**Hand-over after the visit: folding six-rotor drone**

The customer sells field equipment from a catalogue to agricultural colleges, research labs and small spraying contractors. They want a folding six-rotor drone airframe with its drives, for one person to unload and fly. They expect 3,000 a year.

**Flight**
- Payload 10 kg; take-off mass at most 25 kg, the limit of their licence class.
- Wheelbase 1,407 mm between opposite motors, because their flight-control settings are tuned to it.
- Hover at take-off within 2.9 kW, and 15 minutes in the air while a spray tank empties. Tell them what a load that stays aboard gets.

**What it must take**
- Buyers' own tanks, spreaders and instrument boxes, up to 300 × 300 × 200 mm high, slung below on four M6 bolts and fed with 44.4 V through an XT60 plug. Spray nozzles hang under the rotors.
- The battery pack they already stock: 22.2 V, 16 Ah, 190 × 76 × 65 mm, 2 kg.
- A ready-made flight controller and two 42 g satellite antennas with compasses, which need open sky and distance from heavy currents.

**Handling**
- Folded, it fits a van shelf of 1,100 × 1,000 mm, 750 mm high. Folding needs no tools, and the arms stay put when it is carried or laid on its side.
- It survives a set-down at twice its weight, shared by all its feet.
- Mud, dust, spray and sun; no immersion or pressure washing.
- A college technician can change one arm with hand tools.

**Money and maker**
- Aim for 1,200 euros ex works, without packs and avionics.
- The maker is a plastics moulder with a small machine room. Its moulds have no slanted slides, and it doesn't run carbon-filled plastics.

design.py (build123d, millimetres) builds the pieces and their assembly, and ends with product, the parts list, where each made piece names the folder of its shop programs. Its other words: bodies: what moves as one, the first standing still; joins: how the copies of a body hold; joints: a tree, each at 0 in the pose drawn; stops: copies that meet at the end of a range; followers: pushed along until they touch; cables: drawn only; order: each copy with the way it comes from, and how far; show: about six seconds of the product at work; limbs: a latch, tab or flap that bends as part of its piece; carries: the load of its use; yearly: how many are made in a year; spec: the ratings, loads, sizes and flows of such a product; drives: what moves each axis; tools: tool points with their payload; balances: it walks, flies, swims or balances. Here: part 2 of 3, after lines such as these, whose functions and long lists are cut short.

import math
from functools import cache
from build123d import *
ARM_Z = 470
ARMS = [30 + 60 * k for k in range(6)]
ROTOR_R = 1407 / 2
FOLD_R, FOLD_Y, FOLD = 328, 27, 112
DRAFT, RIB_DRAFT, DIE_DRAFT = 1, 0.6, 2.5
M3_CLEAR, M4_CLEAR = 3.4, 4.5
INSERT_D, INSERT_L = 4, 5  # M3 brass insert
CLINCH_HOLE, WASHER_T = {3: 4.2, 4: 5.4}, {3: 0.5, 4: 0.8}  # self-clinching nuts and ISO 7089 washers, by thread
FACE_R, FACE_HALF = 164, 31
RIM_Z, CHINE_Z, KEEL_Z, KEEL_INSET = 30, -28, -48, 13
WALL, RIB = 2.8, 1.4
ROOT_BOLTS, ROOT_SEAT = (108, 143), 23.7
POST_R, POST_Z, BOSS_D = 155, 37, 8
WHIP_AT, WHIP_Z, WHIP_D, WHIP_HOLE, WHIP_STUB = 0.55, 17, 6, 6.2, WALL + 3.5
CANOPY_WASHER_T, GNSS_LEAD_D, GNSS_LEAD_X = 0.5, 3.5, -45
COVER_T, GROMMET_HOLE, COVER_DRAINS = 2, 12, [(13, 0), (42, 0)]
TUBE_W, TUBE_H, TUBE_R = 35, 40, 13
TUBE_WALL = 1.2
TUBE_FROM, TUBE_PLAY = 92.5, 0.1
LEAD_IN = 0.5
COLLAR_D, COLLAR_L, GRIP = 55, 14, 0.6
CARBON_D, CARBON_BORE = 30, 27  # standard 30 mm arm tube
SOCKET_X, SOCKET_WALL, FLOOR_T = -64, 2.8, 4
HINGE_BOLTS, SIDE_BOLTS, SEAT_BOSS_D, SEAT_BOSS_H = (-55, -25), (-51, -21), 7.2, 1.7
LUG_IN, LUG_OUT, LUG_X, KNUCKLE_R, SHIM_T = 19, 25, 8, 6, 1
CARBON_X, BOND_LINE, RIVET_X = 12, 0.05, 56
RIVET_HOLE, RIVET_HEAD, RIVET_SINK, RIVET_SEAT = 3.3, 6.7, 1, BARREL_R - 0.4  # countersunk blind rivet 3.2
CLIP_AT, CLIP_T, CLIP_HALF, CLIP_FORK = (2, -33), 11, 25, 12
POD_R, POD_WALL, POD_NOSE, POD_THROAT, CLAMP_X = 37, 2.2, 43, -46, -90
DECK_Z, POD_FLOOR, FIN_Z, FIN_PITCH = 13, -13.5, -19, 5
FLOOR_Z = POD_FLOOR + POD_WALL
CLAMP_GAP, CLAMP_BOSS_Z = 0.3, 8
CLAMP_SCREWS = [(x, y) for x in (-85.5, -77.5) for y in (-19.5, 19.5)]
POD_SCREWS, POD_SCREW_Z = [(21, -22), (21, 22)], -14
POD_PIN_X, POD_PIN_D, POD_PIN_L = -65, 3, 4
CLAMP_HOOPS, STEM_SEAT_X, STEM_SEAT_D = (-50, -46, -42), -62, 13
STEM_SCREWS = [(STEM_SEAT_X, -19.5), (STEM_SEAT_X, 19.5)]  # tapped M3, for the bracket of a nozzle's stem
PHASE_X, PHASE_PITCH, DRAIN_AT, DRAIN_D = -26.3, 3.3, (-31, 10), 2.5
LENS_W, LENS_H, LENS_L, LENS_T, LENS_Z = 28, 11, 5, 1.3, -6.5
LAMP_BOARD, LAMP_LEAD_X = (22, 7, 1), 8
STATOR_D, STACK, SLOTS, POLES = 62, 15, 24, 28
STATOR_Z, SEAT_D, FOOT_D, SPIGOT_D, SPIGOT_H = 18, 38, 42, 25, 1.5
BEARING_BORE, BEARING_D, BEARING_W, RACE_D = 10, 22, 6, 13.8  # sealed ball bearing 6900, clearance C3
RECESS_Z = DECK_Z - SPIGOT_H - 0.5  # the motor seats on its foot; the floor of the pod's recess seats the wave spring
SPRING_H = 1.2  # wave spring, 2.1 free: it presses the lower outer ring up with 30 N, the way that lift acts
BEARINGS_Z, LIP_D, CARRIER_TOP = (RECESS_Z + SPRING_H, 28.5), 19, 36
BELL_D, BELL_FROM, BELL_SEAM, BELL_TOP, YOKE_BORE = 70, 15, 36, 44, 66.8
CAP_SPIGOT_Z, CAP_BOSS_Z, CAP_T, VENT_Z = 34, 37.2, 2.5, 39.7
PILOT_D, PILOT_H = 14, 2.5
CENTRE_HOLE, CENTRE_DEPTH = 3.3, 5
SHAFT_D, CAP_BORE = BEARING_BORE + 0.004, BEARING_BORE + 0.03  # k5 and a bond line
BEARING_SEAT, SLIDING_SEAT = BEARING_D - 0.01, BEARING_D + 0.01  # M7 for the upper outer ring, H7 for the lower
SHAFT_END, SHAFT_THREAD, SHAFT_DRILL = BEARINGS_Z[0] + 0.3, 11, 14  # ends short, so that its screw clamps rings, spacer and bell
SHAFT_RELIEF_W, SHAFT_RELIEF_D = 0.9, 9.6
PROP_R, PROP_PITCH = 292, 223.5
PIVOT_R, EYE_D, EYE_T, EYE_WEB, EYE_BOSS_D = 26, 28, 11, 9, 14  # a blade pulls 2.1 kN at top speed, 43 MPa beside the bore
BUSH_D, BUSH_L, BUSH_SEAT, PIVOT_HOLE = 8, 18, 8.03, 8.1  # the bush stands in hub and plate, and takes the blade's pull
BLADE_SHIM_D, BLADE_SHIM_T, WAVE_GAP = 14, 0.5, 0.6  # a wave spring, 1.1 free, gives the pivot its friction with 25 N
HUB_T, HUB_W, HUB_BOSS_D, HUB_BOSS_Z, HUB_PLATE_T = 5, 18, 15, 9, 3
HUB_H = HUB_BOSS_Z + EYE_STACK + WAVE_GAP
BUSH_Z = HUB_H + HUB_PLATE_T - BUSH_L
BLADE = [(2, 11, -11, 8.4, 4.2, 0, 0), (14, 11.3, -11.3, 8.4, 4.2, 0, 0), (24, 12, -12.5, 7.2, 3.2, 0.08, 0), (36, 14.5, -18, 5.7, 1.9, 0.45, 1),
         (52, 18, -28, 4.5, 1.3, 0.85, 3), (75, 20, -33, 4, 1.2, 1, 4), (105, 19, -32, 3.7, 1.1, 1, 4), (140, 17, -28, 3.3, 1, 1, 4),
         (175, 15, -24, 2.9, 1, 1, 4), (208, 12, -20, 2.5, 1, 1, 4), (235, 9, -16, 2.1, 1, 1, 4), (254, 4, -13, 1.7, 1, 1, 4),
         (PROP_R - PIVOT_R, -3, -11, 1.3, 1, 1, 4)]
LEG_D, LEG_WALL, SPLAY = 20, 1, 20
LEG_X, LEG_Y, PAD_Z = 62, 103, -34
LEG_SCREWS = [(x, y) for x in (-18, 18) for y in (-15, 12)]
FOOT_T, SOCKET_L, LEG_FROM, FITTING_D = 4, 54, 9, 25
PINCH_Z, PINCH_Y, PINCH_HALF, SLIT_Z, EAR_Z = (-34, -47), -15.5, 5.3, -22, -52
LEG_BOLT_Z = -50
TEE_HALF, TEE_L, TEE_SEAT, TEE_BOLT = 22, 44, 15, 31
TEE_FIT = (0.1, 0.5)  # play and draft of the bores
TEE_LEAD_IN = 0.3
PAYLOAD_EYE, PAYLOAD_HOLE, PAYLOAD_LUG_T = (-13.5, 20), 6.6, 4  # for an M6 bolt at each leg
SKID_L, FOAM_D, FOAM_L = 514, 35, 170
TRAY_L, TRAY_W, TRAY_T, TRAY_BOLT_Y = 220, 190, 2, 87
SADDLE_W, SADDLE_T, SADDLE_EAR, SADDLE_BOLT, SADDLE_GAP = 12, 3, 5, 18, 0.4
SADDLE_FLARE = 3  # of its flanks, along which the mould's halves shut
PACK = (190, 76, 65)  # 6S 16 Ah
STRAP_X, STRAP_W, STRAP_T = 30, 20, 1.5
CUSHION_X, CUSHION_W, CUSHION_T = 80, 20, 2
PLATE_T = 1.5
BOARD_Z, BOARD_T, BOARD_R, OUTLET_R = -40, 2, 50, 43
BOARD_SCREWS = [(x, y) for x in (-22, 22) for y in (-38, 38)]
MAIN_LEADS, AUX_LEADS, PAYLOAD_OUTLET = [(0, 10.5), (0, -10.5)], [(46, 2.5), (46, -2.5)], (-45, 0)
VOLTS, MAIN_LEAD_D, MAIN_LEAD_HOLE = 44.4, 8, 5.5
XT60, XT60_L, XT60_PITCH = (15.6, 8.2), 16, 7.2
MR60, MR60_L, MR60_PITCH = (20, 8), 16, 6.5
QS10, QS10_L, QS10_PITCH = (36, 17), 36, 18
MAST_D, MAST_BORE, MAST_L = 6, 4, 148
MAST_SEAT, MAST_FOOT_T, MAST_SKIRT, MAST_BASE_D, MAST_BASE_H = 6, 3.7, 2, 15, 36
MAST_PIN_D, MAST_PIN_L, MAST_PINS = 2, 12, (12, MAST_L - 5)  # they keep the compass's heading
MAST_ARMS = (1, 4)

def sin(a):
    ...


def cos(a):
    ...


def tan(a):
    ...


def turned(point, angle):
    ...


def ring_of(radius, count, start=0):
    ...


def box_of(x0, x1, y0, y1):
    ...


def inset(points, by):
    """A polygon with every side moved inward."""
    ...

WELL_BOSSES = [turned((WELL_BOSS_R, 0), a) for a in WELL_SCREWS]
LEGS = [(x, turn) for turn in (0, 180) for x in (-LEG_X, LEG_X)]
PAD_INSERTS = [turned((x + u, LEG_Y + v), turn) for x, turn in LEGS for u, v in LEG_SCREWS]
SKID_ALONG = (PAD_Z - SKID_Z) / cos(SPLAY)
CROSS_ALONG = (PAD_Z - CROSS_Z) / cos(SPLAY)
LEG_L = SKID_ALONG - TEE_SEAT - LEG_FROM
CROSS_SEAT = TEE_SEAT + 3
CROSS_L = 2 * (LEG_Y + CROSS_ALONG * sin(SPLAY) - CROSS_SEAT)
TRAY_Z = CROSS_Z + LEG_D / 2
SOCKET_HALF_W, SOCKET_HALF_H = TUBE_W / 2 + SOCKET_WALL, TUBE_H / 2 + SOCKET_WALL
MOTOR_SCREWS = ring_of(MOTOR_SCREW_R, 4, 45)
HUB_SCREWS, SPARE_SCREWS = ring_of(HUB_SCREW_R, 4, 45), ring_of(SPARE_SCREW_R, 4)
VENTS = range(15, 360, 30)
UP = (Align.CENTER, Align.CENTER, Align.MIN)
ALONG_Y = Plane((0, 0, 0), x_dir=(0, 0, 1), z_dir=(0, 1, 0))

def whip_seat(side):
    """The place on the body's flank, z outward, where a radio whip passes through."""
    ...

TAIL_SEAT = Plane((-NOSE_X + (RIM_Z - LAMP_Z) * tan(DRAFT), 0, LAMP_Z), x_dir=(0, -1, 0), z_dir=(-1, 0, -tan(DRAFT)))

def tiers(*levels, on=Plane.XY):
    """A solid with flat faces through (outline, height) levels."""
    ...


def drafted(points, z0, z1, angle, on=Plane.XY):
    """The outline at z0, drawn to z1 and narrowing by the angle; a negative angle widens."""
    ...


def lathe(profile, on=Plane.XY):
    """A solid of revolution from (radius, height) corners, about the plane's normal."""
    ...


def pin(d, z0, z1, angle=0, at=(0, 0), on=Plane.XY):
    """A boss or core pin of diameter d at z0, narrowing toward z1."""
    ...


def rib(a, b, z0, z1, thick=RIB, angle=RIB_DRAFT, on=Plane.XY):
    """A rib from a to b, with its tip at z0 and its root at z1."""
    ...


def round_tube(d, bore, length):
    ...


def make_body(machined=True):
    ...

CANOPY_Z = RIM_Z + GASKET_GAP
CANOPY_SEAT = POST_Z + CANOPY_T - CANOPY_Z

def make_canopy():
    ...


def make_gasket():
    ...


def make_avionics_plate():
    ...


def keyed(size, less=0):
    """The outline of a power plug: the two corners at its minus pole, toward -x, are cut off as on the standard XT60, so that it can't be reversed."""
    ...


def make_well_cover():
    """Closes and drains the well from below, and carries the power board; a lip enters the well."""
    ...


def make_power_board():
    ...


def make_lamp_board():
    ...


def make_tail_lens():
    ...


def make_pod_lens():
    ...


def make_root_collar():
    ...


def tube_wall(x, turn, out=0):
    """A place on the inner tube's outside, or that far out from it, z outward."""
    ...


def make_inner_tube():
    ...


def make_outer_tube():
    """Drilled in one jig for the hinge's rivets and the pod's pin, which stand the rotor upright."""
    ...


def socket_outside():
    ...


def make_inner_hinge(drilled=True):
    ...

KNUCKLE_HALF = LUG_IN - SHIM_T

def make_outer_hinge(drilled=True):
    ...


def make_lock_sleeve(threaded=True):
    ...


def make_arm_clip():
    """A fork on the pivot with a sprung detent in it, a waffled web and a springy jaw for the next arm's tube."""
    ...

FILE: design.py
# ---- Pod and motor

def pod_shape(less, z0, z1, angle):
    """The pod's teardrop plan: throat, round body and blunt nose."""
    with BuildPart() as shape:
        for z, by in ((z0, less), (z1, less + abs(z1 - z0) * tan(angle))):
            with BuildSketch(Plane.XY.offset(z)):
                with BuildLine():
                    for s in (1, -1):
                        aft, fore = (turned((POD_R - by, 0), s * a) for a in (128, 42))
                        Line((POD_THROAT + by, s * (20 - by * 0.7)), aft)
                        ThreePointArc(aft, (0, s * (POD_R - by)), fore)
                        Line(fore, (POD_NOSE - by, s * (16.5 - by * 0.6)))
                    Line((POD_NOSE - by, 16.5 - by * 0.6), (POD_NOSE - by, by * 0.6 - 16.5))
                    Line((POD_THROAT + by, 20 - by * 0.7), (POD_THROAT + by, by * 0.7 - 20))
                make_face()
        loft(ruled=True)
    return shape.part


def clamp_half(side, to):
    """Half of the tube clamp: a saddle with ribbed flanges and four screw bosses."""
    with BuildPart() as half:
        add(pin(2 * SADDLE_R, CLAMP_X, to, on=Plane.YZ) & drafted(box_of(CLAMP_X - 1, 0, -30, 30), side * CLAMP_GAP, side * 30, 0))
        add(drafted(box_of(CLAMP_X + 0.2, POD_THROAT + 3, -23, 23), side * CLAMP_GAP, side * 3, DIE_DRAFT))
        add([tiers((box_of(x - 1.1, x + 1.1, -22.6, 22.6), side * 2), (box_of(x - 0.7, x + 0.7, -15, 15), side * 12)) for x in range(-70, -45, 4)])
        add([pin(7.6, side * CLAMP_GAP, side * CLAMP_BOSS_Z, DIE_DRAFT, at) for at in CLAMP_SCREWS])
    return half.part


CLAMP_MOUTH = Plane((CLAMP_X, 0, 0), x_dir=(0, 1, 0), z_dir=(-1, 0, 0))


def tube_way():
    return lathe([(0, CLAMP_X), (CARBON_D / 2, CLAMP_X), (CARBON_D / 2, POD_THROAT), (11, POD_THROAT + 0.3), (10, -26), (0, -26)], Plane.YZ)


SADDLE_R = CARBON_D / 2 + POD_WALL


def deck_openings():
    """One for the shaft's end screw and one for the phase leads."""
    return [pin(LIP_D, RECESS_Z, 0, -4), drafted(box_of(PHASE_X - 5.2, PHASE_X + 5.2, -3, 3), DECK_Z, 0, -4)]


@cache
def make_pod_top(drilled=True):
    ceiling = DECK_Z - 4
    with BuildPart() as room:
        add(pod_shape(POD_WALL, -1, 3, 4))
        add(pin(2 * (POD_R - POD_WALL - 1), 0, DECK_Z - POD_WALL, 3))
        add([pin(39, ceiling, DECK_Z, -5), *[pin(7, -1, DECK_Z, -DIE_DRAFT, at) for at in POD_SCREWS]], mode=Mode.SUBTRACT)
    with BuildPart() as top:
        add(pod_shape(0, 0, 3 + POD_WALL, 2))
        add(pin(2 * (POD_R - 0.6), 3, DECK_Z, 2))
        add(tiers((box_of(28, POD_NOSE - 0.6, -15.5, 15.5), 4), (box_of(28, POD_R + 1, -13, 13), 10)))
        add(clamp_half(1, -28))
        add([lathe([(0, x - 1), (SADDLE_R - 1, x - 1), (SADDLE_R + 1.6, x - 0.6), (SADDLE_R + 1.6, x + 0.6), (SADDLE_R - 1, x + 1), (0, x + 1)], Plane.YZ)
             & drafted(box_of(CLAMP_X, 0, -30, 30), 2, 30, 0) for x in CLAMP_HOOPS])
        add(pin(BELL_D + 1.6, DECK_Z, 20, -10), mode=Mode.SUBTRACT)
        add([room.part, tube_way()], mode=Mode.SUBTRACT)
        add([pin(SPIGOT_D + 0.3, RECESS_Z, DECK_Z, -3), *deck_openings()], mode=Mode.SUBTRACT)
        if drilled:
            add([pin(POD_PIN_D, 10, 20, at=(POD_PIN_X, 0)), *[pin(M3_CLEAR, -1, 20, at=at) for at in CLAMP_SCREWS + MOTOR_SCREWS]], mode=Mode.SUBTRACT)
            add([lathe([(0, 0), (1.5, 0), (1.5, 8), (1.25, 8), (1.25, 10), (0, 10.7)]).moved(Pos(*at)) for at in POD_SCREWS], mode=Mode.SUBTRACT)
    return top.part


@cache
def make_pod_base(drilled=True):
    with BuildPart() as room:
        add(pod_shape(POD_WALL, 1, POD_FLOOR + POD_WALL, 3))
        add([pin(7, 1, POD_FLOOR, -DIE_DRAFT, at) for at in POD_SCREWS], mode=Mode.SUBTRACT)
        add([rib((x, y), (1.2 * x, 1.2 * y), 1, POD_FLOOR, 6, DIE_DRAFT) for x, y in POD_SCREWS], mode=Mode.SUBTRACT)
    with BuildPart() as grooves:  # between the cooling fins, either side of the spine
        add([drafted(box_of(x - 1.4, x + 1.4, side * 1.6, side * 45), POD_FLOOR, FIN_Z - 1, -3.5) for x in range(-41, 40, FIN_PITCH) for side in (1, -1)])
        add([pin(9, FIN_Z - 1, POD_FLOOR, -DIE_DRAFT, at) for at in POD_SCREWS], mode=Mode.SUBTRACT)
    with BuildPart() as base:
        add(pod_shape(0, 0, FIN_Z, 2))
        add([grooves.part, drafted(box_of(-50, 50, -50, 50), -CLAMP_GAP, 1, 0)], mode=Mode.SUBTRACT)
        add([pin(6.6, 0, -1, -DIE_DRAFT, at) for at in POD_SCREWS])  # the shells meet only on these pads, so that the clamp can close on the tube
        add(clamp_half(-1, POD_THROAT + 2))
        add(pin(STEM_SEAT_D, -SADDLE_R - 1, -12, -DIE_DRAFT, (STEM_SEAT_X, 0)))  # the seat of a nozzle's stem
        add([pin(8.6, -CLAMP_GAP, -SADDLE_R - 1, DIE_DRAFT, at) for at in STEM_SCREWS])  # level with the seat, for a flat bracket
        add(pin(STEM_SEAT_D - 3, -SADDLE_R - 1, 0.2 - SADDLE_R, 8, (STEM_SEAT_X, 0)), mode=Mode.SUBTRACT)
        add([room.part, tube_way(), *[pin(6.4, POD_SCREW_Z, FIN_Z - 1, -3, at) for at in POD_SCREWS]], mode=Mode.SUBTRACT)
        if drilled:
            add([pin(3, 0, -12, at=at) for at in CLAMP_SCREWS] + [pin(M3_CLEAR, 1, FIN_Z, at=at) for at in POD_SCREWS], mode=Mode.SUBTRACT)
            add([pin(3, -SADDLE_R - 2, -8, at=at) for at in STEM_SCREWS], mode=Mode.SUBTRACT)
            add([pin(4, 1, -4, at=(LAMP_LEAD_X, 0), on=NOSE_SEAT), pin(DRAIN_D, FLOOR_Z, POD_FLOOR - 1, at=DRAIN_AT)], mode=Mode.SUBTRACT)
    return base.part


NOSE_SEAT = Plane((POD_NOSE + LENS_Z * tan(2), 0, LENS_Z), x_dir=(0, 1, 0), z_dir=(1, 0, -tan(2)))
CARRIER_BOTTOM = DECK_Z - SPIGOT_H
BEARING_TOP = BEARINGS_Z[1] + BEARING_W


def make_stator_carrier():
    with BuildPart() as carrier:
        add(lathe([(SLIDING_SEAT / 2 + 0.3, CARRIER_BOTTOM), (SPIGOT_D / 2 - 0.3, CARRIER_BOTTOM), (SPIGOT_D / 2, CARRIER_BOTTOM + 0.3), (SPIGOT_D / 2, DECK_Z), (FOOT_D / 2, DECK_Z), (FOOT_D / 2, STATOR_Z),
                   (SEAT_D / 2 - 0.02, STATOR_Z), (SEAT_D / 2 - 0.02, CARRIER_TOP - 1), (SEAT_D / 2 - 1.02, CARRIER_TOP), (LIP_D / 2, CARRIER_TOP), (LIP_D / 2, BEARING_TOP), (BEARING_SEAT / 2, BEARING_TOP),
                   (BEARING_SEAT / 2, BEARINGS_Z[1]), (SLIDING_SEAT / 2, BEARINGS_Z[1] - 1), (SLIDING_SEAT / 2, CARRIER_BOTTOM + 0.3)]))
        add([lathe([(0, 0), (1.5, 0), (1.5, 8), (1.25, 8), (1.25, 10), (0, 10.7)]).moved(Pos(*at, DECK_Z)) for at in MOTOR_SCREWS], mode=Mode.SUBTRACT)
    return carrier.part


SHAFT_SPACER_L = BEARINGS_Z[1] - BEARINGS_Z[0] - BEARING_W
SPACER_D, SPACER_L = BEARING_D - 0.1, SHAFT_SPACER_L - 0.5
SHAFT_SPACER_D, SHAFT_SPACER_BORE = 13.5, BEARING_BORE + 0.1
SPACER_COLLAR_D, SPACER_COLLAR = LIP_D - 0.6, (7, 9)


def make_bearing_spacer():  # bonded under the upper outer ring, and clear of the lower one, which floats
    return round_tube(SPACER_D, LIP_D, SPACER_L)


def make_shaft_spacer():  # between the inner rings, so that the end screw doesn't load the balls; its collar centres it until the shaft is in
    r, bore, collar, (low, high) = SHAFT_SPACER_D / 2, SHAFT_SPACER_BORE / 2, SPACER_COLLAR_D / 2, SPACER_COLLAR
    return lathe([(bore, 0), (r, 0), (r, low), (collar, low), (collar, high), (r, high), (r, SHAFT_SPACER_L), (bore + LEAD_IN, SHAFT_SPACER_L), (bore, SHAFT_SPACER_L - LEAD_IN)])


def make_shaft():
    r, head, relief = SHAFT_D / 2, PILOT_D / 2 - 0.02, BELL_TOP - SHAFT_RELIEF_W
    with BuildPart() as shaft:
        add(lathe([(0, SHAFT_END + SHAFT_DRILL), (1.65, SHAFT_END + SHAFT_DRILL - 0.6), (1.65, SHAFT_END + SHAFT_THREAD), (2, SHAFT_END + SHAFT_THREAD), (2, SHAFT_END), (r - LEAD_IN, SHAFT_END), (r, SHAFT_END + LEAD_IN),
                   (r, relief), (SHAFT_RELIEF_D / 2, relief), (SHAFT_RELIEF_D / 2, BELL_TOP), (head, BELL_TOP), (head, BELL_TOP + PILOT_H - LEAD_IN), (head - LEAD_IN, BELL_TOP + PILOT_H), (0, BELL_TOP + PILOT_H)]))
        add(lathe([(0, 0), (CENTRE_HOLE / 2, 0), (CENTRE_HOLE / 2, 0.6 - CENTRE_DEPTH), (0, -CENTRE_DEPTH)], Plane.XY.offset(BELL_TOP + PILOT_H)), mode=Mode.SUBTRACT)
    return shaft.part


CAP_SPIGOT_R = YOKE_BORE / 2 - 0.03
STOCK, SPIGOT_LEAD_IN = 0.4, 0.4  # machining stock on the cast rotor pieces


def cap_core():
    return pin(BEARING_BORE - 1, BEARING_TOP - 1, BELL_TOP + STOCK, 3)


@cache
def make_bell_cap(machined=True):
    """The rotor's lid: a rim with a vented groove, fan ribs, and a hub for the shaft and two patterns of propeller screws."""
    r, under, stock = BELL_D / 2, BELL_TOP - CAP_T, STOCK * (not machined)
    spigot = [(CAP_SPIGOT_R, CAP_SPIGOT_Z + SPIGOT_LEAD_IN), (CAP_SPIGOT_R - SPIGOT_LEAD_IN, CAP_SPIGOT_Z)] if machined else [(CAP_SPIGOT_R + stock, CAP_SPIGOT_Z)]
    with BuildPart() as cap:
        add(lathe([(0, BELL_TOP + stock), (r - 0.6 - stock, BELL_TOP + stock), (r, BELL_TOP - 0.6), (r, VENT_Z + 1.5), (r - 1.5, VENT_Z + 1.2), (r - 1.5, VENT_Z - 1.2), (r, VENT_Z - 1.5), (r, BELL_SEAM - stock),
                   (CAP_SPIGOT_R + stock, BELL_SEAM - stock), *spigot, (r - 3.2, CAP_SPIGOT_Z), (r - 3.7, under), (8, under), (7.7, CAP_BOSS_Z),
                   (RACE_D / 2, CAP_BOSS_Z - 0.5), (RACE_D / 2 - 0.2, BEARING_TOP - stock), (0, BEARING_TOP - stock)]))
        add([rib(turned((7, 0), a), turned((r - 3, 0), a), VENT_Z - 1.5, under + 0.5, 1.5, 4) for a in range(0, 360, 30) if a % 90 == 0]
            + [rib(turned((18, 0), a), turned((r - 3, 0), a), VENT_Z - 1.5, under + 0.5, 1.5, 4) for a in range(0, 360, 30) if a % 90])
        add([pin(d, CAP_BOSS_Z + 0.2, under + 0.5, -4, at) for d, places in ((7.4, HUB_SCREWS), (6, SPARE_SCREWS)) for at in places])
        if machined:
            add([pin(CAP_BORE, 30, 50), *[pin(3, 30, 50, at=at) for at in HUB_SCREWS + SPARE_SCREWS]], mode=Mode.SUBTRACT)
            add([Rot(0, 0, a) * pin(2, r - 5, r, at=(0, VENT_Z), on=Plane.YZ) for a in VENTS], mode=Mode.SUBTRACT)
        else:
            add(cap_core(), mode=Mode.SUBTRACT)
    return cap.part


def make_stator():
    with BuildPart() as stator:
        with BuildSketch():
            Circle(STATOR_D / 2)
            Circle(STATOR_D / 2 - 1.3, mode=Mode.SUBTRACT)
            with PolarLocations(STATOR_D / 2, SLOTS, 180 / SLOTS):
                Rectangle(4, 1.8, mode=Mode.SUBTRACT)
            Circle(SEAT_D / 2 + 2.6)
            Circle(SEAT_D / 2, mode=Mode.SUBTRACT)
            with PolarLocations(SEAT_D / 2 + 6.5, SLOTS):
                Rectangle(9.4, 2.6)
        extrude(amount=STACK)
    return stator.part


def make_windings():
    with BuildPart() as coil:
        with BuildSketch(Plane.YZ.offset(SEAT_D / 2 + 2.7)):
            with Locations((0, STACK / 2)):
                RectangleRounded(5.4, STACK + 5, 2.2)
                Rectangle(2.6, STACK, mode=Mode.SUBTRACT)
        extrude(amount=7.6)
    with BuildPart() as windings:
        add([Rot(0, 0, 360 * k / SLOTS) * coil.part for k in range(SLOTS)])
        add(Pos(0, 0, -2.2) * round_tube(SEAT_D + 9, SEAT_D + 6, 1.5))  # the wires that link the coils
    return windings.part


def make_magnet_ring():
    with BuildPart() as ring:
        add(round_tube(BELL_D, YOKE_BORE, BELL_SEAM - BELL_FROM))
        with BuildSketch(Plane.XY.offset(STATOR_Z - BELL_FROM)):
            with PolarLocations(STATOR_D / 2 + 1.5, POLES):
                Rectangle(2.2, 5.6)
        extrude(amount=STACK)
    return ring.part


ESC_L, ESC_W, ESC_H = 48, 34, 9
PHASE_SOCKET = Plane((2, -ESC_W / 2 - 4, ESC_H + MR60[1] / 2 + 0.2), x_dir=(1, 0, 0), z_dir=(0, 1, 0))


def make_speed_controller():
    """Potted board with its two link capacitors and the motor's socket."""
    with BuildPart() as unit:
        with BuildSketch():
            RectangleRounded(ESC_L, ESC_W, 5)
        extrude(amount=ESC_H)
        add([pin(8, side, side * 15, at=(ESC_H + 2.5, ESC_L / 2 - 6), on=ALONG_Y) for side in (1, -1)])
        add(drafted(box_of(-6, 6, 1 - ESC_W / 2, 10 - ESC_W / 2), ESC_H, ESC_H + 0.5, 0))
        add(PHASE_SOCKET.location * xt_socket(MR60, MR60_L))
    return unit.part


# ---- Propeller

HUB_OUTLINE = [(x * u, y * v) for u, v, way in ((1, 1, 1), (-1, 1, -1), (-1, -1, 1), (1, -1, -1))
               for x, y in [(PIVOT_R + 9, 4), (PIVOT_R + 4, HUB_W / 2), (19, HUB_W / 2), (11, 14)][::way]]
PIVOTS = [(-PIVOT_R, 0), (PIVOT_R, 0)]
HUB_WINDOW, HUB_EYE, HUB_CORNER = (16, 8, 4.5), 10, 5


def make_prop_hub(machined=True):
    """Its underside, the blades' bosses and the plate's seats are milled parallel; it is balanced with its pair of blades."""
    stock = STOCK * (not machined)
    with BuildPart() as hub:
        add(drafted(inset(HUB_OUTLINE, -stock * tan(DIE_DRAFT)), -stock, HUB_T, DIE_DRAFT))
        fillet([e for e in hub.edges() if 1 < e.center().Z < HUB_T - 1], HUB_CORNER)
        add([pin(7, HUB_H + stock, HUB_T - 1, -DIE_DRAFT, at) for at in HUB_SCREWS] + [pin(PILOT_D + 5, HUB_H + stock, HUB_T - 1, -DIE_DRAFT)])
        add([rib((0, 0), at, HUB_H + stock, HUB_T - 1, 6.6, DIE_DRAFT) for at in HUB_SCREWS])
        add([pin(HUB_BOSS_D, HUB_BOSS_Z + stock, HUB_T - 1, -DIE_DRAFT, at) for at in PIVOTS])
        if machined:
            add([pin(BUSH_SEAT, BUSH_Z, HUB_BOSS_Z, 0, at) for at in PIVOTS], mode=Mode.SUBTRACT)
            add([pin(PILOT_D, 0, HUB_H), *[pin(M3_CLEAR, 0, HUB_H, at=at) for at in HUB_SCREWS], *[pin(4, 0, HUB_H, at=at) for at in PIVOTS]], mode=Mode.SUBTRACT)
        else:
            add([pin(PILOT_D - 0.6, HUB_H + stock, -stock, 3), *[pin(BUSH_D - 1.2, BUSH_Z + stock, HUB_BOSS_Z + stock, -6, at) for at in PIVOTS]], mode=Mode.SUBTRACT)
    return hub.part


def make_hub_plate():
    x, length, width = HUB_WINDOW
    with BuildPart() as plate:
        with BuildSketch() as outline:
            Polygon(*HUB_OUTLINE, align=None)
            fillet(outline.vertices(), HUB_CORNER)
            with Locations(*HUB_SCREWS):
                Circle(M3_CLEAR / 2, mode=Mode.SUBTRACT)
            with Locations(*PIVOTS):
                Circle(PIVOT_HOLE / 2, mode=Mode.SUBTRACT)
            with Locations((-x, 0), (x, 0)):
                SlotOverall(length, width, rotation=90, mode=Mode.SUBTRACT)
            Circle(HUB_EYE / 2, mode=Mode.SUBTRACT)
        extrude(amount=HUB_PLATE_T)
    return plate.part


def blade_lines(row, hand):
    """Upper, mean and lower line of one section, from the leading edge back."""
    x, lead, trail, thick, land, twist, rise = row
    slope, lines = twist * PROP_PITCH / (2 * math.pi * (x + PIVOT_R)), []
    for side in (1, 0, -1):
        lines.append([])
        for f in (0, 0.08, 0.25, 0.5, 0.75, 1):
            y, fullness = lead + (trail - lead) * f, math.sin(math.pi * f ** (1 - 0.4 * twist)) if 0 < f < 1 else 0
            camber = 0.16 * twist * (lead - trail) * f * (1 - f)
            lines[-1].append((x, hand * y, rise + slope * y + camber + side * (land + (thick - land) * fullness) / 2))
    return lines


@cache
def blade(hand):
    sections = []
    for row in BLADE:
        upper, _, lower = blade_lines(row, hand)
        sections.append(Face(Wire([Edge.make_spline(upper), Edge.make_line(upper[-1], lower[-1]), Edge.make_spline(lower[::-1]), Edge.make_line(lower[0], upper[0])])))
    with BuildPart() as wing:
        loft(sections)
        face = [(EYE_D / 2, 0.5), (EYE_D / 2 - 0.6, EYE_WEB / 2), (EYE_BOSS_D / 2 + 0.5, EYE_WEB / 2), (EYE_BOSS_D / 2, EYE_T / 2), (0, EYE_T / 2)]
        add(lathe([*face, *[(r, -z) for r, z in face[::-1]]]))
        Cylinder(BUSH_D / 2 + 0.1, EYE_T, mode=Mode.SUBTRACT)
        split(bisect_by=Plane.YZ.offset(0.2 - EYE_D / 2))  # flat for the gate
    return wing.part


def make_blade_ccw():
    return blade(1)


def make_blade_cw():
    with BuildPart() as wing:
        add(blade(1))
        mirror(about=Plane.XZ, mode=Mode.REPLACE)
    return wing.part


# ---- Landing gear

PAD_PLANE = Plane.XY.rotated((-SPLAY, 0, 0))  # the body's pad, seen from a leg that hangs along -z


TEE_FLAT = FITTING_D / 2 + 0.2  # the lands under a cross bolt's head and nut
LEG_LAND = TEE_FLAT + (SOCKET_L + LEG_BOLT_Z) * tan(RIB_DRAFT)


def ear_half(z):
    return PINCH_HALF + (z - EAR_Z) * tan(RIB_DRAFT)


@cache
def make_leg_socket(drilled=True):
    with BuildPart() as socket:
        add(drafted([(-23, -15), (-20, -20), (20, -20), (23, -15), (23, 12), (17, 17), (-17, 17), (-23, 12)], 10, -15, DRAFT))
        add(drafted(box_of(-40, 40, -40, 40), -FOOT_T, 20, 0, PAD_PLANE), mode=Mode.INTERSECT)
        add(pin(FITTING_D, -SOCKET_L, 10, -RIB_DRAFT))
        add(drafted(box_of(-PINCH_HALF, PINCH_HALF, PINCH_Y - 3.4, -11), EAR_Z, 10, -RIB_DRAFT))
        add(drafted(box_of(-TEE_FLAT, TEE_FLAT, -3.5, 3.5), -SOCKET_L, 10, -RIB_DRAFT))
        add([tiers((box_of(-22, 22, -1.6, 1.6), 0), (box_of(-12, 12, -1, 1), -32))])
        add(drafted(box_of(-40, 40, -40, 40), 0, 30, 0, PAD_PLANE), mode=Mode.SUBTRACT)
        add([pin(LEG_D - 1, -LEG_FROM, -SOCKET_L, -0.5), pin(LEG_D - 2, -LEG_FROM, 10, -DRAFT)], mode=Mode.SUBTRACT)
        add([drafted(box_of(-1.6, 1.6, -30, 0), -SOCKET_L, SLIT_Z, RIB_DRAFT), drafted(box_of(-3.2, 3.2, PINCH_Y - 1.5, -12.2), 10, SLIT_Z + 3, RIB_DRAFT)], mode=Mode.SUBTRACT)
        if drilled:
            add(lathe([(0, -SOCKET_L), (LEG_D / 2 + LEAD_IN, -SOCKET_L), (LEG_D / 2, LEAD_IN - SOCKET_L), (LEG_D / 2, -LEG_FROM), (0, LEG_D / 2 * tan(31) - LEG_FROM)]), mode=Mode.SUBTRACT)
            add([pin(M3_CLEAR, 1, -FOOT_T - 1, at=at, on=PAD_PLANE) for at in LEG_SCREWS], mode=Mode.SUBTRACT)
            add([pin(M3_CLEAR, -10, 10, at=(PINCH_Y, z), on=Plane.YZ) for z in PINCH_Z], mode=Mode.SUBTRACT)
            add(pin(M3_CLEAR, -15, 15, at=(0, LEG_BOLT_Z), on=Plane.YZ), mode=Mode.SUBTRACT)  # a cross bolt carries what hangs on the leg in flight
    return socket.part


def branch_plane(angle):
    return Plane((0, 0, 0), x_dir=(0, 0, 1), z_dir=(cos(angle), sin(angle), 0))


def tee_bores(angle, seat, play=0, draft=0):
    """Both halves of the sleeve's bore, the branch's socket and the opening behind its seat."""
    def bore(floor, mouth, on):
        r, edge = (LEG_D + play) / 2, mouth - math.copysign(TEE_LEAD_IN, mouth)
        wide = r + abs(edge - floor) * tan(draft)
        return lathe([(0, floor), (r, floor), (wide, edge), (wide + TEE_LEAD_IN, mouth), (0, mouth)], on)

    branch = branch_plane(angle)
    return [bore(0, TEE_HALF, Plane.YZ), bore(0, -TEE_HALF, Plane.YZ), bore(seat, TEE_L + seat - TEE_SEAT, branch), pin(LEG_D - 3, seat, 0, DRAFT, on=branch)]


def tee(angle, seat, *fit):
    """A sleeve along x with a socket that leaves it at an angle; a cross bolt through each."""
    extra = seat - TEE_SEAT
    bolts = [(0, 0), turned((TEE_BOLT + extra, 0), angle)]
    with BuildPart() as fitting:
        add(lathe([(0, -TEE_HALF), (FITTING_D / 2 - 1, -TEE_HALF), (FITTING_D / 2, 1 - TEE_HALF), (FITTING_D / 2, TEE_HALF - 1), (FITTING_D / 2 - 1, TEE_HALF), (0, TEE_HALF)], Plane.YZ))
        add(lathe([(0, 0), (FITTING_D / 2 - 0.2, 0), (FITTING_D / 2 - 0.2, TEE_L + extra - 1), (FITTING_D / 2 - 1.2, TEE_L + extra), (0, TEE_L + extra)], branch_plane(angle)))
        add([pin(8, side * TEE_FLAT, side * 10, -5, at) for at in bolts for side in (1, -1)])
        add(tee_bores(angle, seat, *fit), mode=Mode.SUBTRACT)
        add([pin(M3_CLEAR, -20, 20, at=at) for at in bolts], mode=Mode.SUBTRACT)
    return fitting.part


def make_skid_tee():
    return tee(90, TEE_SEAT, *TEE_FIT)


def make_leg_clamp_left():
    """The gusset under its branch is the lug that the payload is bolted to."""
    x, y = PAYLOAD_EYE
    with BuildPart() as half:
        add(tee(90 - SPLAY, CROSS_SEAT))
        add(drafted([(0, 0), (x - 7, 0), (x - 7, y + 3), (x - 3, y + 7.5), turned((TEE_L - 2, FITTING_D / 2 - 2), 90 - SPLAY)], 0, CLAMP_GAP + PAYLOAD_LUG_T, 2))
        add([*tee_bores(90 - SPLAY, CROSS_SEAT), pin(PAYLOAD_HOLE, 0, 10, -DRAFT, PAYLOAD_EYE), pin(M3_CLEAR, 0, 20)], mode=Mode.SUBTRACT)
        split(bisect_by=Plane.XY.offset(CLAMP_GAP))
    return half.part


def make_leg_clamp_right():
    with BuildPart() as half:
        add(make_leg_clamp_left())
        mirror(about=Plane.XY, mode=Mode.REPLACE)
    return half.part


LEG_HOLES = [(-LEG_BOLT_Z - LEG_FROM, "x"), (CROSS_ALONG - LEG_FROM, "x"), (SKID_ALONG - TEE_BOLT - LEG_FROM, "y")]
SKID_HOLES = [(SKID_L / 2 + x, "y") for x in (-LEG_X, LEG_X)]
CROSS_HOLES = [(TEE_BOLT - TEE_SEAT, "x"), (CROSS_L - TEE_BOLT + TEE_SEAT, "x")]


def gear_tube(length, holes):
    with BuildPart() as tube:
        add(round_tube(LEG_D, LEG_D - 2 * LEG_WALL, length))
        for z, way in holes:
            with Locations((0, 0, z)):
                Cylinder(M3_CLEAR / 2, 30, rotation=(0, 90, 0) if way == "x" else (90, 0, 0), mode=Mode.SUBTRACT)
    return tube.part


def make_leg():
    return gear_tube(LEG_L, LEG_HOLES)


def make_skid():
    return gear_tube(SKID_L, SKID_HOLES)


def make_cross_tube():
    return gear_tube(CROSS_L, CROSS_HOLES)


def make_skid_sleeve():
    return round_tube(FOAM_D, LEG_D - GRIP, FOAM_L)


SADDLES = [(x, y) for x in (-LEG_X, LEG_X) for y in (-TRAY_BOLT_Y, TRAY_BOLT_Y)]
SADDLE_BOLTS, SADDLE_TOP = [(-SADDLE_BOLT, 0), (SADDLE_BOLT, 0)], LEG_D / 2 - SADDLE_GAP


def u_shape(r):
    """Round below the tube's axis, and opening upward."""
    return pin(2 * r, -SADDLE_W, SADDLE_W, on=ALONG_Y).fuse(drafted(box_of(-r, r, -SADDLE_W, SADDLE_W), 0, r + 1, -SADDLE_FLARE))


def make_tray_saddle():
    """Draws a cross tube up against the tray."""
    ears = box_of(-SADDLE_BOLT - 4.5, SADDLE_BOLT + 4.5, -SADDLE_W / 2, SADDLE_W / 2)
    with BuildPart() as saddle:
        add(drafted(ears, SADDLE_TOP, -LEG_D, DRAFT) & u_shape(LEG_D / 2 + SADDLE_T))
        add(drafted(ears, SADDLE_TOP, SADDLE_TOP - SADDLE_EAR, DRAFT))
        add([u_shape(LEG_D / 2), *[pin(M3_CLEAR, 0, LEG_D, at=at) for at in SADDLE_BOLTS]], mode=Mode.SUBTRACT)
    return saddle.part


TRAY_BOLTS = [(x + u, y) for x, y in SADDLES for u, _ in SADDLE_BOLTS]
STRAP_Y = PACK[1] + STRAP_T / 2
# Tray slots: x, y, length, width, angle.
TRAY_SLOTS = ([(x, s * 38, 52, 5, s * 55) for x in range(-72, 73, 16) for s in (1, -1)] + [(x, 0, 32, 3, 0) for x in (-60, 0, 60)]
              + [(x, s * y, STRAP_W + 8, 3, 0) for x in (-85, -STRAP_X, STRAP_X, 85) for y in (STRAP_Y - 8, STRAP_Y) for s in (1, -1)])
TRAY_CORNER = 14


def make_battery_tray():
    with BuildPart() as tray:
        with BuildSketch():
            RectangleRounded(TRAY_L, TRAY_W, TRAY_CORNER)
            with Locations(*TRAY_BOLTS):
                Circle(CLINCH_HOLE[3] / 2, mode=Mode.SUBTRACT)
            for x, y, length, width, angle in TRAY_SLOTS:
                with Locations((x, y)):
                    SlotOverall(length, width, rotation=angle, mode=Mode.SUBTRACT)
        extrude(amount=TRAY_T)
    return tray.part


MAST_X = sum(HINGE_BOLTS) / 2
MAST_BOLTS = [(x - MAST_X, 0) for x in HINGE_BOLTS]


def mast_perch():
    """The hinge's socket, with room round its bosses."""
    pockets = [pin(SEAT_BOSS_D + 0.6, SEAT_BOSS_H, -3, -3, at) for at in MAST_BOLTS]
    return (Pos(-MAST_X, 0, -SOCKET_HALF_H) * socket_outside()).fuse(pin(12.7, -1, 1.4, 3), *pockets)


def make_mast_base(drilled=True):
    """Its foot straddles the hinge's socket."""
    r = MAST_BASE_D / 2
    with BuildPart() as base:
        add(drafted([(-21.5, -5), (-8, -13), (8, -13), (21.5, -5), (21.5, 5), (8, 13), (-8, 13), (-21.5, 5)], -MAST_SKIRT, MAST_FOOT_T, 3))
        add(lathe([(0, 1), (r, 1), (r - 0.4, MAST_BASE_H - 14), (r - 1.2, MAST_BASE_H - 7), (r - 2.8, MAST_BASE_H), (0, MAST_BASE_H)]))
        add(mast_perch(), mode=Mode.SUBTRACT)
        add([pin(MAST_D + 0.1, MAST_SEAT, MAST_BASE_H, -0.5), pin(5, 0, MAST_SEAT, 3), *[pin(M3_CLEAR, 0, MAST_FOOT_T, at=at) for at in MAST_BOLTS]], mode=Mode.SUBTRACT)
        if drilled:
            add(pin(MAST_PIN_D, -r, r, at=(MAST_SEAT + MAST_PINS[0], 0), on=ALONG_Y), mode=Mode.SUBTRACT)
    return base.part


def make_mast():
    with BuildPart() as mast:
        add(round_tube(MAST_D, MAST_BORE, MAST_L))
        add([pin(MAST_PIN_D, -MAST_D, MAST_D, at=(z, 0), on=ALONG_Y) for z in MAST_PINS], mode=Mode.SUBTRACT)
    return mast.part


# ---- Bought parts

def hexagon(across, z0, z1):
    return drafted(ring_of(across / 2 / cos(30), 6), z0, z1, 0)


@cache
def cap_screw(d, length):
    head = {3: 5.5, 4: 7, 5: 8.5}[d] / 2
    with BuildPart() as screw:
        add(lathe([(0, -length), (0.38 * d, -length), (d / 2, 0.12 * d - length), (d / 2, 0), (head, 0), (head, 0.9 * d), (0.9 * head, d), (0, d)]))
        add(hexagon({3: 2.5, 4: 3, 5: 4}[d], 0.45 * d, d), mode=Mode.SUBTRACT)
    return screw.part


@cache
def button_screw(d, length):
    head, high = 0.95 * d, 0.55 * d
    with BuildPart() as screw:
        add(lathe([(0, -length), (0.38 * d, -length), (d / 2, 0.12 * d - length), (d / 2, 0), (head, 0), (head, 0.15 * high), (0.8 * head, 0.65 * high), (0.5 * head, high), (0, high)]))
        add(hexagon({3: 2, 4: 2.5}[d], 0.4 * high, high), mode=Mode.SUBTRACT)
    return screw.part


def with_washer(screw, d, outside, thick):
    """A screw with its captive washer, which stands on z = 0."""
    with BuildPart() as pair:
        add([Pos(0, 0, thick) * screw, round_tube(outside, d, thick)])
    return pair.part


def clinch_nut(d):
    body, high = {3: (6.3, 1.5), 4: (7.9, 2)}[d]
    return lathe([(d / 2, -0.9), (CLINCH_HOLE[d] / 2, -0.9), (CLINCH_HOLE[d] / 2, 0), (body / 2, 0), (body / 2, high), (d / 2, high)])


def make_rivet():
    """Set, with the stub of its mandrel inside."""
    back = CARBON_BORE / 2 - RIVET_SEAT
    return lathe([(0, 0.25), (1.5, 0.25), (RIVET_HEAD / 2, 0.15), (RIVET_HEAD / 2, 0), (1.6, -RIVET_SINK), (1.6, back - 0.15), (2.3, back - 0.5), (2.3, back - 1.5), (1.5, back - 3.2), (0, back - 3.6)])

def spring_pin(d, length):
    r, wall = d / 2, d / 5
    with BuildPart() as roll:
        add(lathe([(r - wall, 0), (r - wall / 2, 0), (r, -wall), (r, wall - length), (r - wall / 2, -length), (r - wall, -length)]))
        add(drafted(box_of(-0.06 * d, 0.06 * d, -d, 0), 0, -length, 0), mode=Mode.SUBTRACT)
    return roll.part


def wave_spring(outside, bore, thick, high):
    """Three waves, at their working height."""
    wave = (high - thick) / 2
    rims = [Edge.make_spline([(*turned((d / 2, 0), a), wave + wave * cos(3 * a)) for a in range(0, 360, 10)], periodic=True) for d in (bore, outside)]
    with BuildPart() as spring:
        extrude(Face.make_surface_from_curves(*rims), amount=thick, dir=(0, 0, 1))
    return spring.part


@cache
def lock_nut(d):
    across, flats, high = {3: (5.5, 2.4, 4), 5: (8, 4.7, 6.2)}[d]
    with BuildPart() as nut:
        add([hexagon(across, 0, flats), pin(0.94 * across, flats, high, 14)])
        add(pin(d, 0, high), mode=Mode.SUBTRACT)
    return nut.part


def make_outer_ring():  # with its balls and both rubber seals
    r = BEARING_D / 2
    return lathe([(RACE_D / 2, 0), (r - 0.3, 0), (r, 0.3), (r, BEARING_W - 0.3), (r - 0.3, BEARING_W), (RACE_D / 2, BEARING_W)])


def make_insert():
    return lathe([(1.5, 0), (INSERT_D / 2, 0), (INSERT_D / 2, -INSERT_L), (1.5, -INSERT_L)])


def make_board_screw():
    with BuildPart() as screw:
        add(lathe([(0, -9.5), (0.3, -9.5), (1.45, -7.2), (1.45, 0), (2.75, 0), (2.75, 1.4), (1.8, 2.4), (0, 2.4)]))
    return screw.part


GROMMET_HALF = COVER_T / 2 + 2


def make_grommet():
    r, groove, bore = GROMMET_HOLE / 2, COVER_T / 2, MAIN_LEAD_D / 2
    half = [(r, groove), (r + 1.4, groove), (r + 2, groove + 0.6), (r + 2, groove + 1.4), (r + 1.4, GROMMET_HALF), (bore + 0.4, GROMMET_HALF), (bore, GROMMET_HALF - 0.4)]
    return lathe([*half, *[(x, -z) for x, z in half[::-1]]])


def make_panel_nut():
    with BuildPart() as nut:
        add(hexagon(8, 0, 2))
        add(pin(WHIP_D, 0, 2), mode=Mode.SUBTRACT)
    return nut.part


TIE_W, TIE_T, TIE_HEAD = 2.5, 1, (5, 3.6, 4.7)


def make_lead_tie():  # a stop on each main lead inside its grommet
    r = MAIN_LEAD_D / 2
    with BuildPart() as tie:
        with BuildSketch():
            Circle(r + TIE_T)
            with Locations((-(r + TIE_T) / 2, -(r + TIE_T) / 2)):
                Rectangle(r + TIE_T, r + TIE_T)
            Circle(r, mode=Mode.SUBTRACT)
        extrude(amount=TIE_W / 2, both=True)
        with Locations((-r - TIE_T / 2, -r - TIE_HEAD[1] / 2, 0)):
            Box(*TIE_HEAD)
    return tie.part


def make_skid_plug():
    with BuildPart() as plug:
        bore = LEG_D / 2 - LEG_WALL
        add(lathe([(0, 3), (LEG_D / 2 - 1, 3), (LEG_D / 2, 2), (LEG_D / 2, 0), (bore - 1.2, 0), (bore - 1.2, -11), (bore - 2.4, -11), (bore - 2.4, 0), (0, 0)]))
        add([Pos(0, 0, -2.4 * k) * round_tube(2 * bore + 0.08, 2 * bore - 3, 0.9) for k in range(1, 5)])  # ribs, as pressed in
    return plug.part


def case(length, width, height, corner):
    with BuildPart() as unit:
        with BuildSketch():
            RectangleRounded(length, width, corner)
        extrude(amount=height)
        chamfer(unit.edges().group_by(Axis.Z)[-1], corner / 2)
    return unit.part


def make_battery():
    with BuildPart() as pack:
        with BuildSketch(Plane.YZ):
            with Locations((0, PACK[2] / 2)):
                RectangleRounded(PACK[1], PACK[2], 6)
        extrude(amount=PACK[0] / 2, both=True)
        fillet(pack.faces().filter_by(Axis.X).edges(), 4)
    return pack.part


def make_battery_pad():
    with BuildPart() as pad:
        Box(CUSHION_W, 2 * PACK[1] - 10, CUSHION_T, align=UP)
    return pad.part


def make_strap():
    with BuildPart() as strap:
        with BuildSketch(Plane.YZ) as loop:
            Polygon(*box_of(-PACK[1], PACK[1], -TRAY_T - CUSHION_T, PACK[2]), align=None)
            fillet(loop.vertices().group_by(Axis.Y)[-1], 6)
            inner = loop.sketch_local
            offset(amount=STRAP_T)
            add(inner, mode=Mode.SUBTRACT)
        extrude(amount=STRAP_W / 2, both=True)
    return strap.part


def xt_socket(size, length):
    with BuildPart() as socket:
        add(drafted(keyed(size), 0, length, 0))
        add(drafted(keyed(size, 1), length / 2, length, 0), mode=Mode.SUBTRACT)
    return socket.part


def xt_plug(size, length):
    with BuildPart() as plug:
        add([drafted(keyed(size, 0.98), length / 2, length, 0), drafted(keyed(size), length, 1.5 * length, 0)])
    return plug.part


def make_outlet_cap():
    with BuildPart() as cap:
        add([drafted(keyed(XT60, 0.9), XT60_L - 5, XT60_L, 0), drafted(keyed(XT60, -1), XT60_L, XT60_L + 2, 0)])
    return cap.part


def make_gnss_antenna():
    with BuildPart() as puck:
        add(lathe([(MAST_D / 2 + 0.05, -10), (6, -10), (7, 0), (26, 1), (31, 5), (31, 10), (27, 14), (15, 16), (0, 16), (0, 0), (MAST_D / 2 + 0.05, 0)]))
        add(Pos(0, 0, 14) * round_tube(43, 41, 3), mode=Mode.SUBTRACT)  # the seam round its lid
        add(pin(MAST_PIN_D, -8, 8, at=(MAST_PINS[1] - MAST_L, 0), on=ALONG_Y), mode=Mode.SUBTRACT)
    return puck.part


def make_radio_whip():
    """A bulkhead stub with an elbow; the whip hangs down."""
    with BuildPart() as whip:
        add(lathe([(0, -WHIP_STUB), (WHIP_D / 2, -WHIP_STUB), (WHIP_D / 2, 0), (4.5, 0), (4.5, 8), (5.5, 8), (5.5, 36), (0, 36)]))
        add(lathe([(0, 7), (6, 7), (6, -25), (4, -125), (2, -128), (0, -128)], Plane((0, 0, 36), x_dir=(1, 0, 0), z_dir=(0, -1, 0))))
    return whip.part


# ---- Where things stand

FLIP = Rot(180, 0, 0)
TO_X = Plane.YZ.location
CENTRE = Pos(0, 0, ARM_Z)
ARM = [CENTRE * Rot(0, 0, a) for a in ARMS]
HINGE = [arm * Pos(FOLD_R, 0, 0) for arm in ARM]
POD = [arm * Pos(ROTOR_R, 0, 0) for arm in ARM]
PROP = [pod * Pos(0, 0, BELL_TOP) * Rot(0, 0, 90) for pod in POD]
PIVOT = [[prop * Rot(0, 0, a) * Pos(PIVOT_R, 0, HUB_BOSS_Z) for a in (0, 180)] for prop in PROP]
PAD = [CENTRE * Rot(0, 0, turn) * Pos(x, LEG_Y, PAD_Z) for x, turn in LEGS]
LEG = [pad * Rot(SPLAY, 0, 0) for pad in PAD]
LEG_CLAMP = [leg * Plane((0, 0, -CROSS_ALONG), x_dir=(0, 0, 1), z_dir=(1, 0, 0)).location for leg in LEG]
SKID_TEE = [leg * Plane((0, 0, -SKID_ALONG), x_dir=(1, 0, 0), z_dir=(0, -1, 0)).location for leg in LEG]
SKID = [leg * Plane((LEG_X, 0, -SKID_ALONG), x_dir=(0, 0, 1), z_dir=(1, 0, 0)).location for leg in LEG[::2]]
TEE_BOLTS = ([t * Pos(*at) for t in LEG_CLAMP for at in ((0, 0), turned((TEE_BOLT + CROSS_SEAT - TEE_SEAT, 0), 90 - SPLAY))]
             + [t * Pos(0, y) for t in SKID_TEE for y in (0, TEE_BOLT)])
MAST = [HINGE[k] * Pos(MAST_X, 0, SOCKET_HALF_H) for k in MAST_ARMS]
PLAIN_ARMS = [k for k in range(6) if k not in MAST_ARMS]
OUTLET = [arm * Rot(0, 0, -60) * Pos(OUTLET_R, 0, BOARD_Z + BOARD_T) * Rot(0, 0, 90) for arm in ARM]  # each arm is plugged in one place round, so that its leads arch
PAYLOAD_SOCKET = CENTRE * Pos(*PAYLOAD_OUTLET, BOARD_Z) * Rot(0, 0, 90) * FLIP
PHASE_PLUG = [pod * Pos(0, 0, FLOOR_Z) * PHASE_SOCKET.location for pod in POD]
SOCKET_SEAT = SOCKET_WALL + SEAT_BOSS_H
TRAY_TOP = TRAY_Z + TRAY_T
PACK_Z = TRAY_TOP + CUSHION_T
PACK_Y = (PACK[1] / 2, -PACK[1] / 2)
MAIN_PLUG_X, MAIN_PLUG_Z = -STRAP_X - QS10_L / 2, PACK_Z + PACK[2] + STRAP_T + QS10[1] / 2  # on the rear strap
MAIN_PLUG = [CENTRE * Plane((MAIN_PLUG_X, y, MAIN_PLUG_Z), x_dir=(0, 1, 0), z_dir=(1, 0, 0)).location for y in PACK_Y]
WHIP = [CENTRE * whip_seat(side).location for side in (1, -1)]
GROMMET_Z = KEEL_Z - COVER_T / 2
PLATE_TOP = RIM_Z + PLATE_T
CONTROLLER, POWER_MODULE, BUS_HUB, RECEIVER = (53, 40, 16, 4), (44, 28, 13, 3), (36, 28, 8, 3), (46, 34, 10, 3)
POWER_MODULE_AT, BUS_HUB_AT, RECEIVER_AT = (0, 38, PLATE_TOP), (-110, 0, RIM_Z), (110, 0, RIM_Z)
INSERTS_ABOVE = [(*at, POST_Z) for at in ring_of(POST_R, 6, ARMS[0])] + [(*at, RIM_Z) for at in WELL_BOSSES]
INSERTS_BELOW = [(*at, KEEL_Z) for at in WELL_BOSSES] + [(*at, PAD_Z) for at in PAD_INSERTS]

if __name__ == "__main__":
    insert, m3_nut, grommet, battery_pad = make_insert(), lock_nut(3), make_grommet(), make_battery_pad()
    collar, inner_tube, inner_hinge, outer_hinge = make_root_collar(), make_inner_tube(), make_inner_hinge(), make_outer_hinge()
    sleeve, clip, carbon_tube = make_lock_sleeve(), make_arm_clip(), make_outer_tube()
    pod_top, pod_base, pod_lens, lamp_board, controller = make_pod_top(), make_pod_base(), make_pod_lens(), make_lamp_board(), make_speed_controller()
    carrier, spacer, stator, windings, magnet_ring = make_stator_carrier(), make_bearing_spacer(), make_stator(), make_windings(), make_magnet_ring()
    outer_ring, inner_ring = make_outer_ring(), round_tube(RACE_D, BEARING_BORE, BEARING_W)
    bell_cap, shaft, shaft_spacer, hub, hub_plate = make_bell_cap(), make_shaft(), make_shaft_spacer(), make_prop_hub(), make_hub_plate()
    blade_ccw, blade_cw = make_blade_ccw(), make_blade_cw()
    m5_washer, shaft_washer, canopy_washer = round_tube(10, 5.3, SHIM_T), round_tube(12, 4.3, 1), round_tube(7, 3.2, CANOPY_WASHER_T)
    blade_bush, blade_shim = round_tube(BUSH_D, 4.3, BUSH_L), round_tube(BLADE_SHIM_D, BUSH_D + 0.1, BLADE_SHIM_T)
    wave_washer, bearing_spring = wave_spring(14, 8.2, 0.15, WAVE_GAP), wave_spring(21.6, 17.8, 0.3, SPRING_H)
    m3_short, m3_long = (with_washer(cap_screw(3, length), 3, 7, WASHER_T[3]) for length in (8, 10))
    root_bolt, blade_bolt = with_washer(cap_screw(4, 8), 4, 9, WASHER_T[4]), with_washer(button_screw(4, 25), 4, 12, 1)
    m3_clinch, m4_clinch, rivet = clinch_nut(3), clinch_nut(4), make_rivet()
    pod_pin, mast_pin, phase_plug = spring_pin(POD_PIN_D, POD_PIN_L), spring_pin(MAST_PIN_D, MAST_PIN_L), xt_plug(MR60, MR60_L)
    leg_socket, leg, skid_tee, skid, cross_tube = make_leg_socket(), make_leg(), make_skid_tee(), make_skid(), make_cross_tube()
    clamp_left, clamp_right, saddle, panel_nut, lead_tie = make_leg_clamp_left(), make_leg_clamp_right(), make_tray_saddle(), make_panel_nut(), make_lead_tie()
    skid_sleeve, skid_plug, battery, strap = make_skid_sleeve(), make_skid_plug(), make_battery(), make_strap()
    mast_base, mast, gnss, whip, board_screw = make_mast_base(), make_mast(), make_gnss_antenna(), make_radio_whip(), make_board_screw()
    arm_socket, arm_plug, main_socket, main_plug = xt_socket(XT60, XT60_L), xt_plug(XT60, XT60_L), xt_socket(QS10, QS10_L), xt_plug(QS10, QS10_L)
    assembly = Compound(children=[
        CENTRE * make_body(),  # Body-1
        *[CENTRE * Pos(*at) * Rot(180 * (at[2] < 0), 0, 0) * insert for at in INSERTS_ABOVE + INSERTS_BELOW],  # Insert
        CENTRE * Pos(0, 0, CANOPY_Z) * make_canopy(),  # Canopy-1
        CENTRE * Pos(0, 0, RIM_Z) * make_gasket(),  # Gasket-1
        *[arm * Pos(POST_R, 0, CANOPY_Z + CANOPY_SEAT) * canopy_washer for arm in ARM],  # Canopy washer
        *[arm * Pos(POST_R, 0, CANOPY_Z + CANOPY_SEAT + CANOPY_WASHER_T) * button_screw(3, 8) for arm in ARM],  # Canopy screw
        CENTRE * Pos(0, 0, RIM_Z) * make_avionics_plate(),  # Avionics plate-1
        *[CENTRE * Pos(*at, PLATE_TOP) * button_screw(3, 8) for at in WELL_BOSSES],  # Plate screw
        CENTRE * Pos(0, 0, PLATE_TOP) * case(*CONTROLLER),  # Flight controller-1
        CENTRE * Pos(*POWER_MODULE_AT) * case(*POWER_MODULE),  # Power module-1
        CENTRE * Pos(*BUS_HUB_AT) * case(*BUS_HUB),  # Bus hub-1
        CENTRE * Pos(*RECEIVER_AT) * case(*RECEIVER),  # Receiver-1
        CENTRE * Pos(0, 0, KEEL_Z) * make_well_cover(),  # Well cover-1
        *[CENTRE * Pos(*at, KEEL_Z - COVER_T) * FLIP * button_screw(3, 8) for at in WELL_BOSSES],  # Cover screw
        *[CENTRE * Pos(*at, GROMMET_Z) * grommet for at in MAIN_LEADS],  # Grommet
        *[CENTRE * Pos(*at, GROMMET_Z + GROMMET_HALF + TIE_HEAD[2] / 2) * Rot(0, 0, a) * lead_tie for at, a in zip(MAIN_LEADS, (0, 180))],  # Lead tie
        CENTRE * Pos(0, 0, BOARD_Z) * make_power_board(),  # Power board-1
        *[CENTRE * Pos(*at, BOARD_Z + BOARD_T) * board_screw for at in BOARD_SCREWS],  # Board screw
        *[at * arm_socket for at in OUTLET],  # Arm socket
        *[at * arm_plug for at in OUTLET],  # Arm plug
        PAYLOAD_SOCKET * arm_socket,  # Payload socket-1
        PAYLOAD_SOCKET * make_outlet_cap(),  # Outlet cap-1
        CENTRE * TAIL_SEAT.location * make_tail_lens(),  # Tail lens-1
        *[at * whip for at in WHIP],  # Radio whip
        *[at * Pos(0, 0, -WALL) * FLIP * panel_nut for at in WHIP],  # Whip nut
        *[arm * Pos(FACE_R, 0, 0) * collar for arm in ARM],  # Root collar
        *[arm * Pos(TUBE_FROM, 0, 0) * inner_tube for arm in ARM],  # Inner tube
        *[arm * tube_wall(r, turn, ROOT_SEAT - TUBE_H / 2) * root_bolt for arm in ARM for turn in (0, 180) for r in ROOT_BOLTS],  # Root bolt
        *[arm * tube_wall(r, turn, -TUBE_WALL) * FLIP * m4_clinch for arm in ARM for turn in (0, 180) for r in ROOT_BOLTS],  # Root nut
        *[at * inner_hinge for at in HINGE],  # Inner hinge
        *[HINGE[k] * tube_wall(x, turn, SOCKET_SEAT) * m3_short for turn, arms in ((180, range(6)), (0, PLAIN_ARMS)) for k in arms for x in HINGE_BOLTS],  # Hinge bolt
        *[at * tube_wall(x, turn, -TUBE_WALL) * FLIP * m3_clinch for at in HINGE for turn in (0, 180) for x in HINGE_BOLTS],  # Hinge nut
        *[at * tube_wall(x, turn, SOCKET_SEAT) * m3_short for at in HINGE for turn in (90, 270) for x in SIDE_BOLTS],  # Side bolt
        *[at * tube_wall(x, turn, -TUBE_WALL) * FLIP * m3_clinch for at in HINGE for turn in (90, 270) for x in SIDE_BOLTS],  # Side nut
        *[at * outer_hinge for at in HINGE],  # Outer hinge
        *[at * Pos(0, FOLD_Y, z) * m5_washer for at in HINGE for z in (KNUCKLE_HALF, -LUG_IN)],  # Fold washer
        *[at * Pos(0, FOLD_Y, z) * m5_washer for at in HINGE for z in (LUG_OUT, -LUG_OUT - SHIM_T)],  # Lug washer
        *[at * Pos(0, FOLD_Y, LUG_OUT + SHIM_T) * cap_screw(5, 60) for at in HINGE],  # Fold bolt
        *[at * Pos(0, FOLD_Y, -LUG_OUT - SHIM_T) * FLIP * lock_nut(5) for at in HINGE],  # Fold nut
        *[at * sleeve for at in HINGE],  # Lock sleeve
        *[at * Pos(*CLIP_AT) * clip for at in HINGE],  # Arm clip
        *[at * Pos(*CLIP_AT, CLIP_HALF) * cap_screw(3, 55) for at in HINGE],  # Clip bolt
        *[at * Pos(*CLIP_AT, -CLIP_HALF) * FLIP * m3_nut for at in HINGE],  # Clip nut
        *[at * Pos(CARBON_X, 0, 0) * TO_X * carbon_tube for at in HINGE],  # Outer tube
        *[at * Rot(turn, 0, 0) * Pos(RIVET_X, 0, RIVET_SEAT) * rivet for at in HINGE for turn in (0, 180)],  # Tube rivet
        *[at * Pos(POD_PIN_X, 0, SADDLE_R) * pod_pin for at in POD],  # Pod pin
        *[at * pod_top for at in POD],  # Pod top
        *[at * pod_base for at in POD],  # Pod base
        *[at * Pos(*xy, CLAMP_BOSS_Z) * cap_screw(3, 16) for at in POD for xy in CLAMP_SCREWS],  # Clamp screw
        *[at * Pos(*xy, POD_SCREW_Z) * FLIP * cap_screw(3, 20) for at in POD for xy in POD_SCREWS],  # Pod screw
        *[at * Pos(0, 0, FLOOR_Z) * controller for at in POD],  # Speed controller
        *[at * phase_plug for at in PHASE_PLUG],  # Phase plug
        *[at * lamp_board for at in [pod * NOSE_SEAT.location for pod in POD] + [CENTRE * TAIL_SEAT.location * Pos(0, 1)]],  # Lamp board
        *[at * NOSE_SEAT.location * pod_lens for at in POD],  # Pod lens
        *[at * carrier for at in POD],  # Stator carrier
        *[at * Pos(*xy, DECK_Z - 4) * FLIP * button_screw(3, 10) for at in POD for xy in MOTOR_SCREWS],  # Motor screw
        *[at * Pos(0, 0, z) * outer_ring for at in POD for z in BEARINGS_Z],  # Bearing outer ring
        *[at * Pos(0, 0, z) * inner_ring for at in POD for z in BEARINGS_Z],  # Bearing inner ring
        *[at * Pos(0, 0, BEARINGS_Z[1] - SPACER_L) * spacer for at in POD],  # Bearing spacer
        *[at * Pos(0, 0, RECESS_Z) * bearing_spring for at in POD],  # Bearing spring
        *[at * Pos(0, 0, BEARINGS_Z[0] + BEARING_W) * shaft_spacer for at in POD],  # Shaft spacer
        *[at * Pos(0, 0, STATOR_Z) * stator for at in POD],  # Stator
        *[at * Pos(0, 0, STATOR_Z) * windings for at in POD],  # Windings
        *[at * Pos(0, 0, BELL_FROM) * magnet_ring for at in POD],  # Magnet ring
        *[at * bell_cap for at in POD],  # Bell cap
        *[at * shaft for at in POD],  # Shaft
        *[at * Pos(0, 0, BEARINGS_Z[0] - 1) * shaft_washer for at in POD],  # Shaft washer
        *[at * Pos(0, 0, BEARINGS_Z[0] - 1) * FLIP * button_screw(4, 10) for at in POD],  # Shaft screw
        *[at * hub for at in PROP],  # Prop hub
        *[at * Pos(0, 0, HUB_H) * hub_plate for at in PROP],  # Hub plate
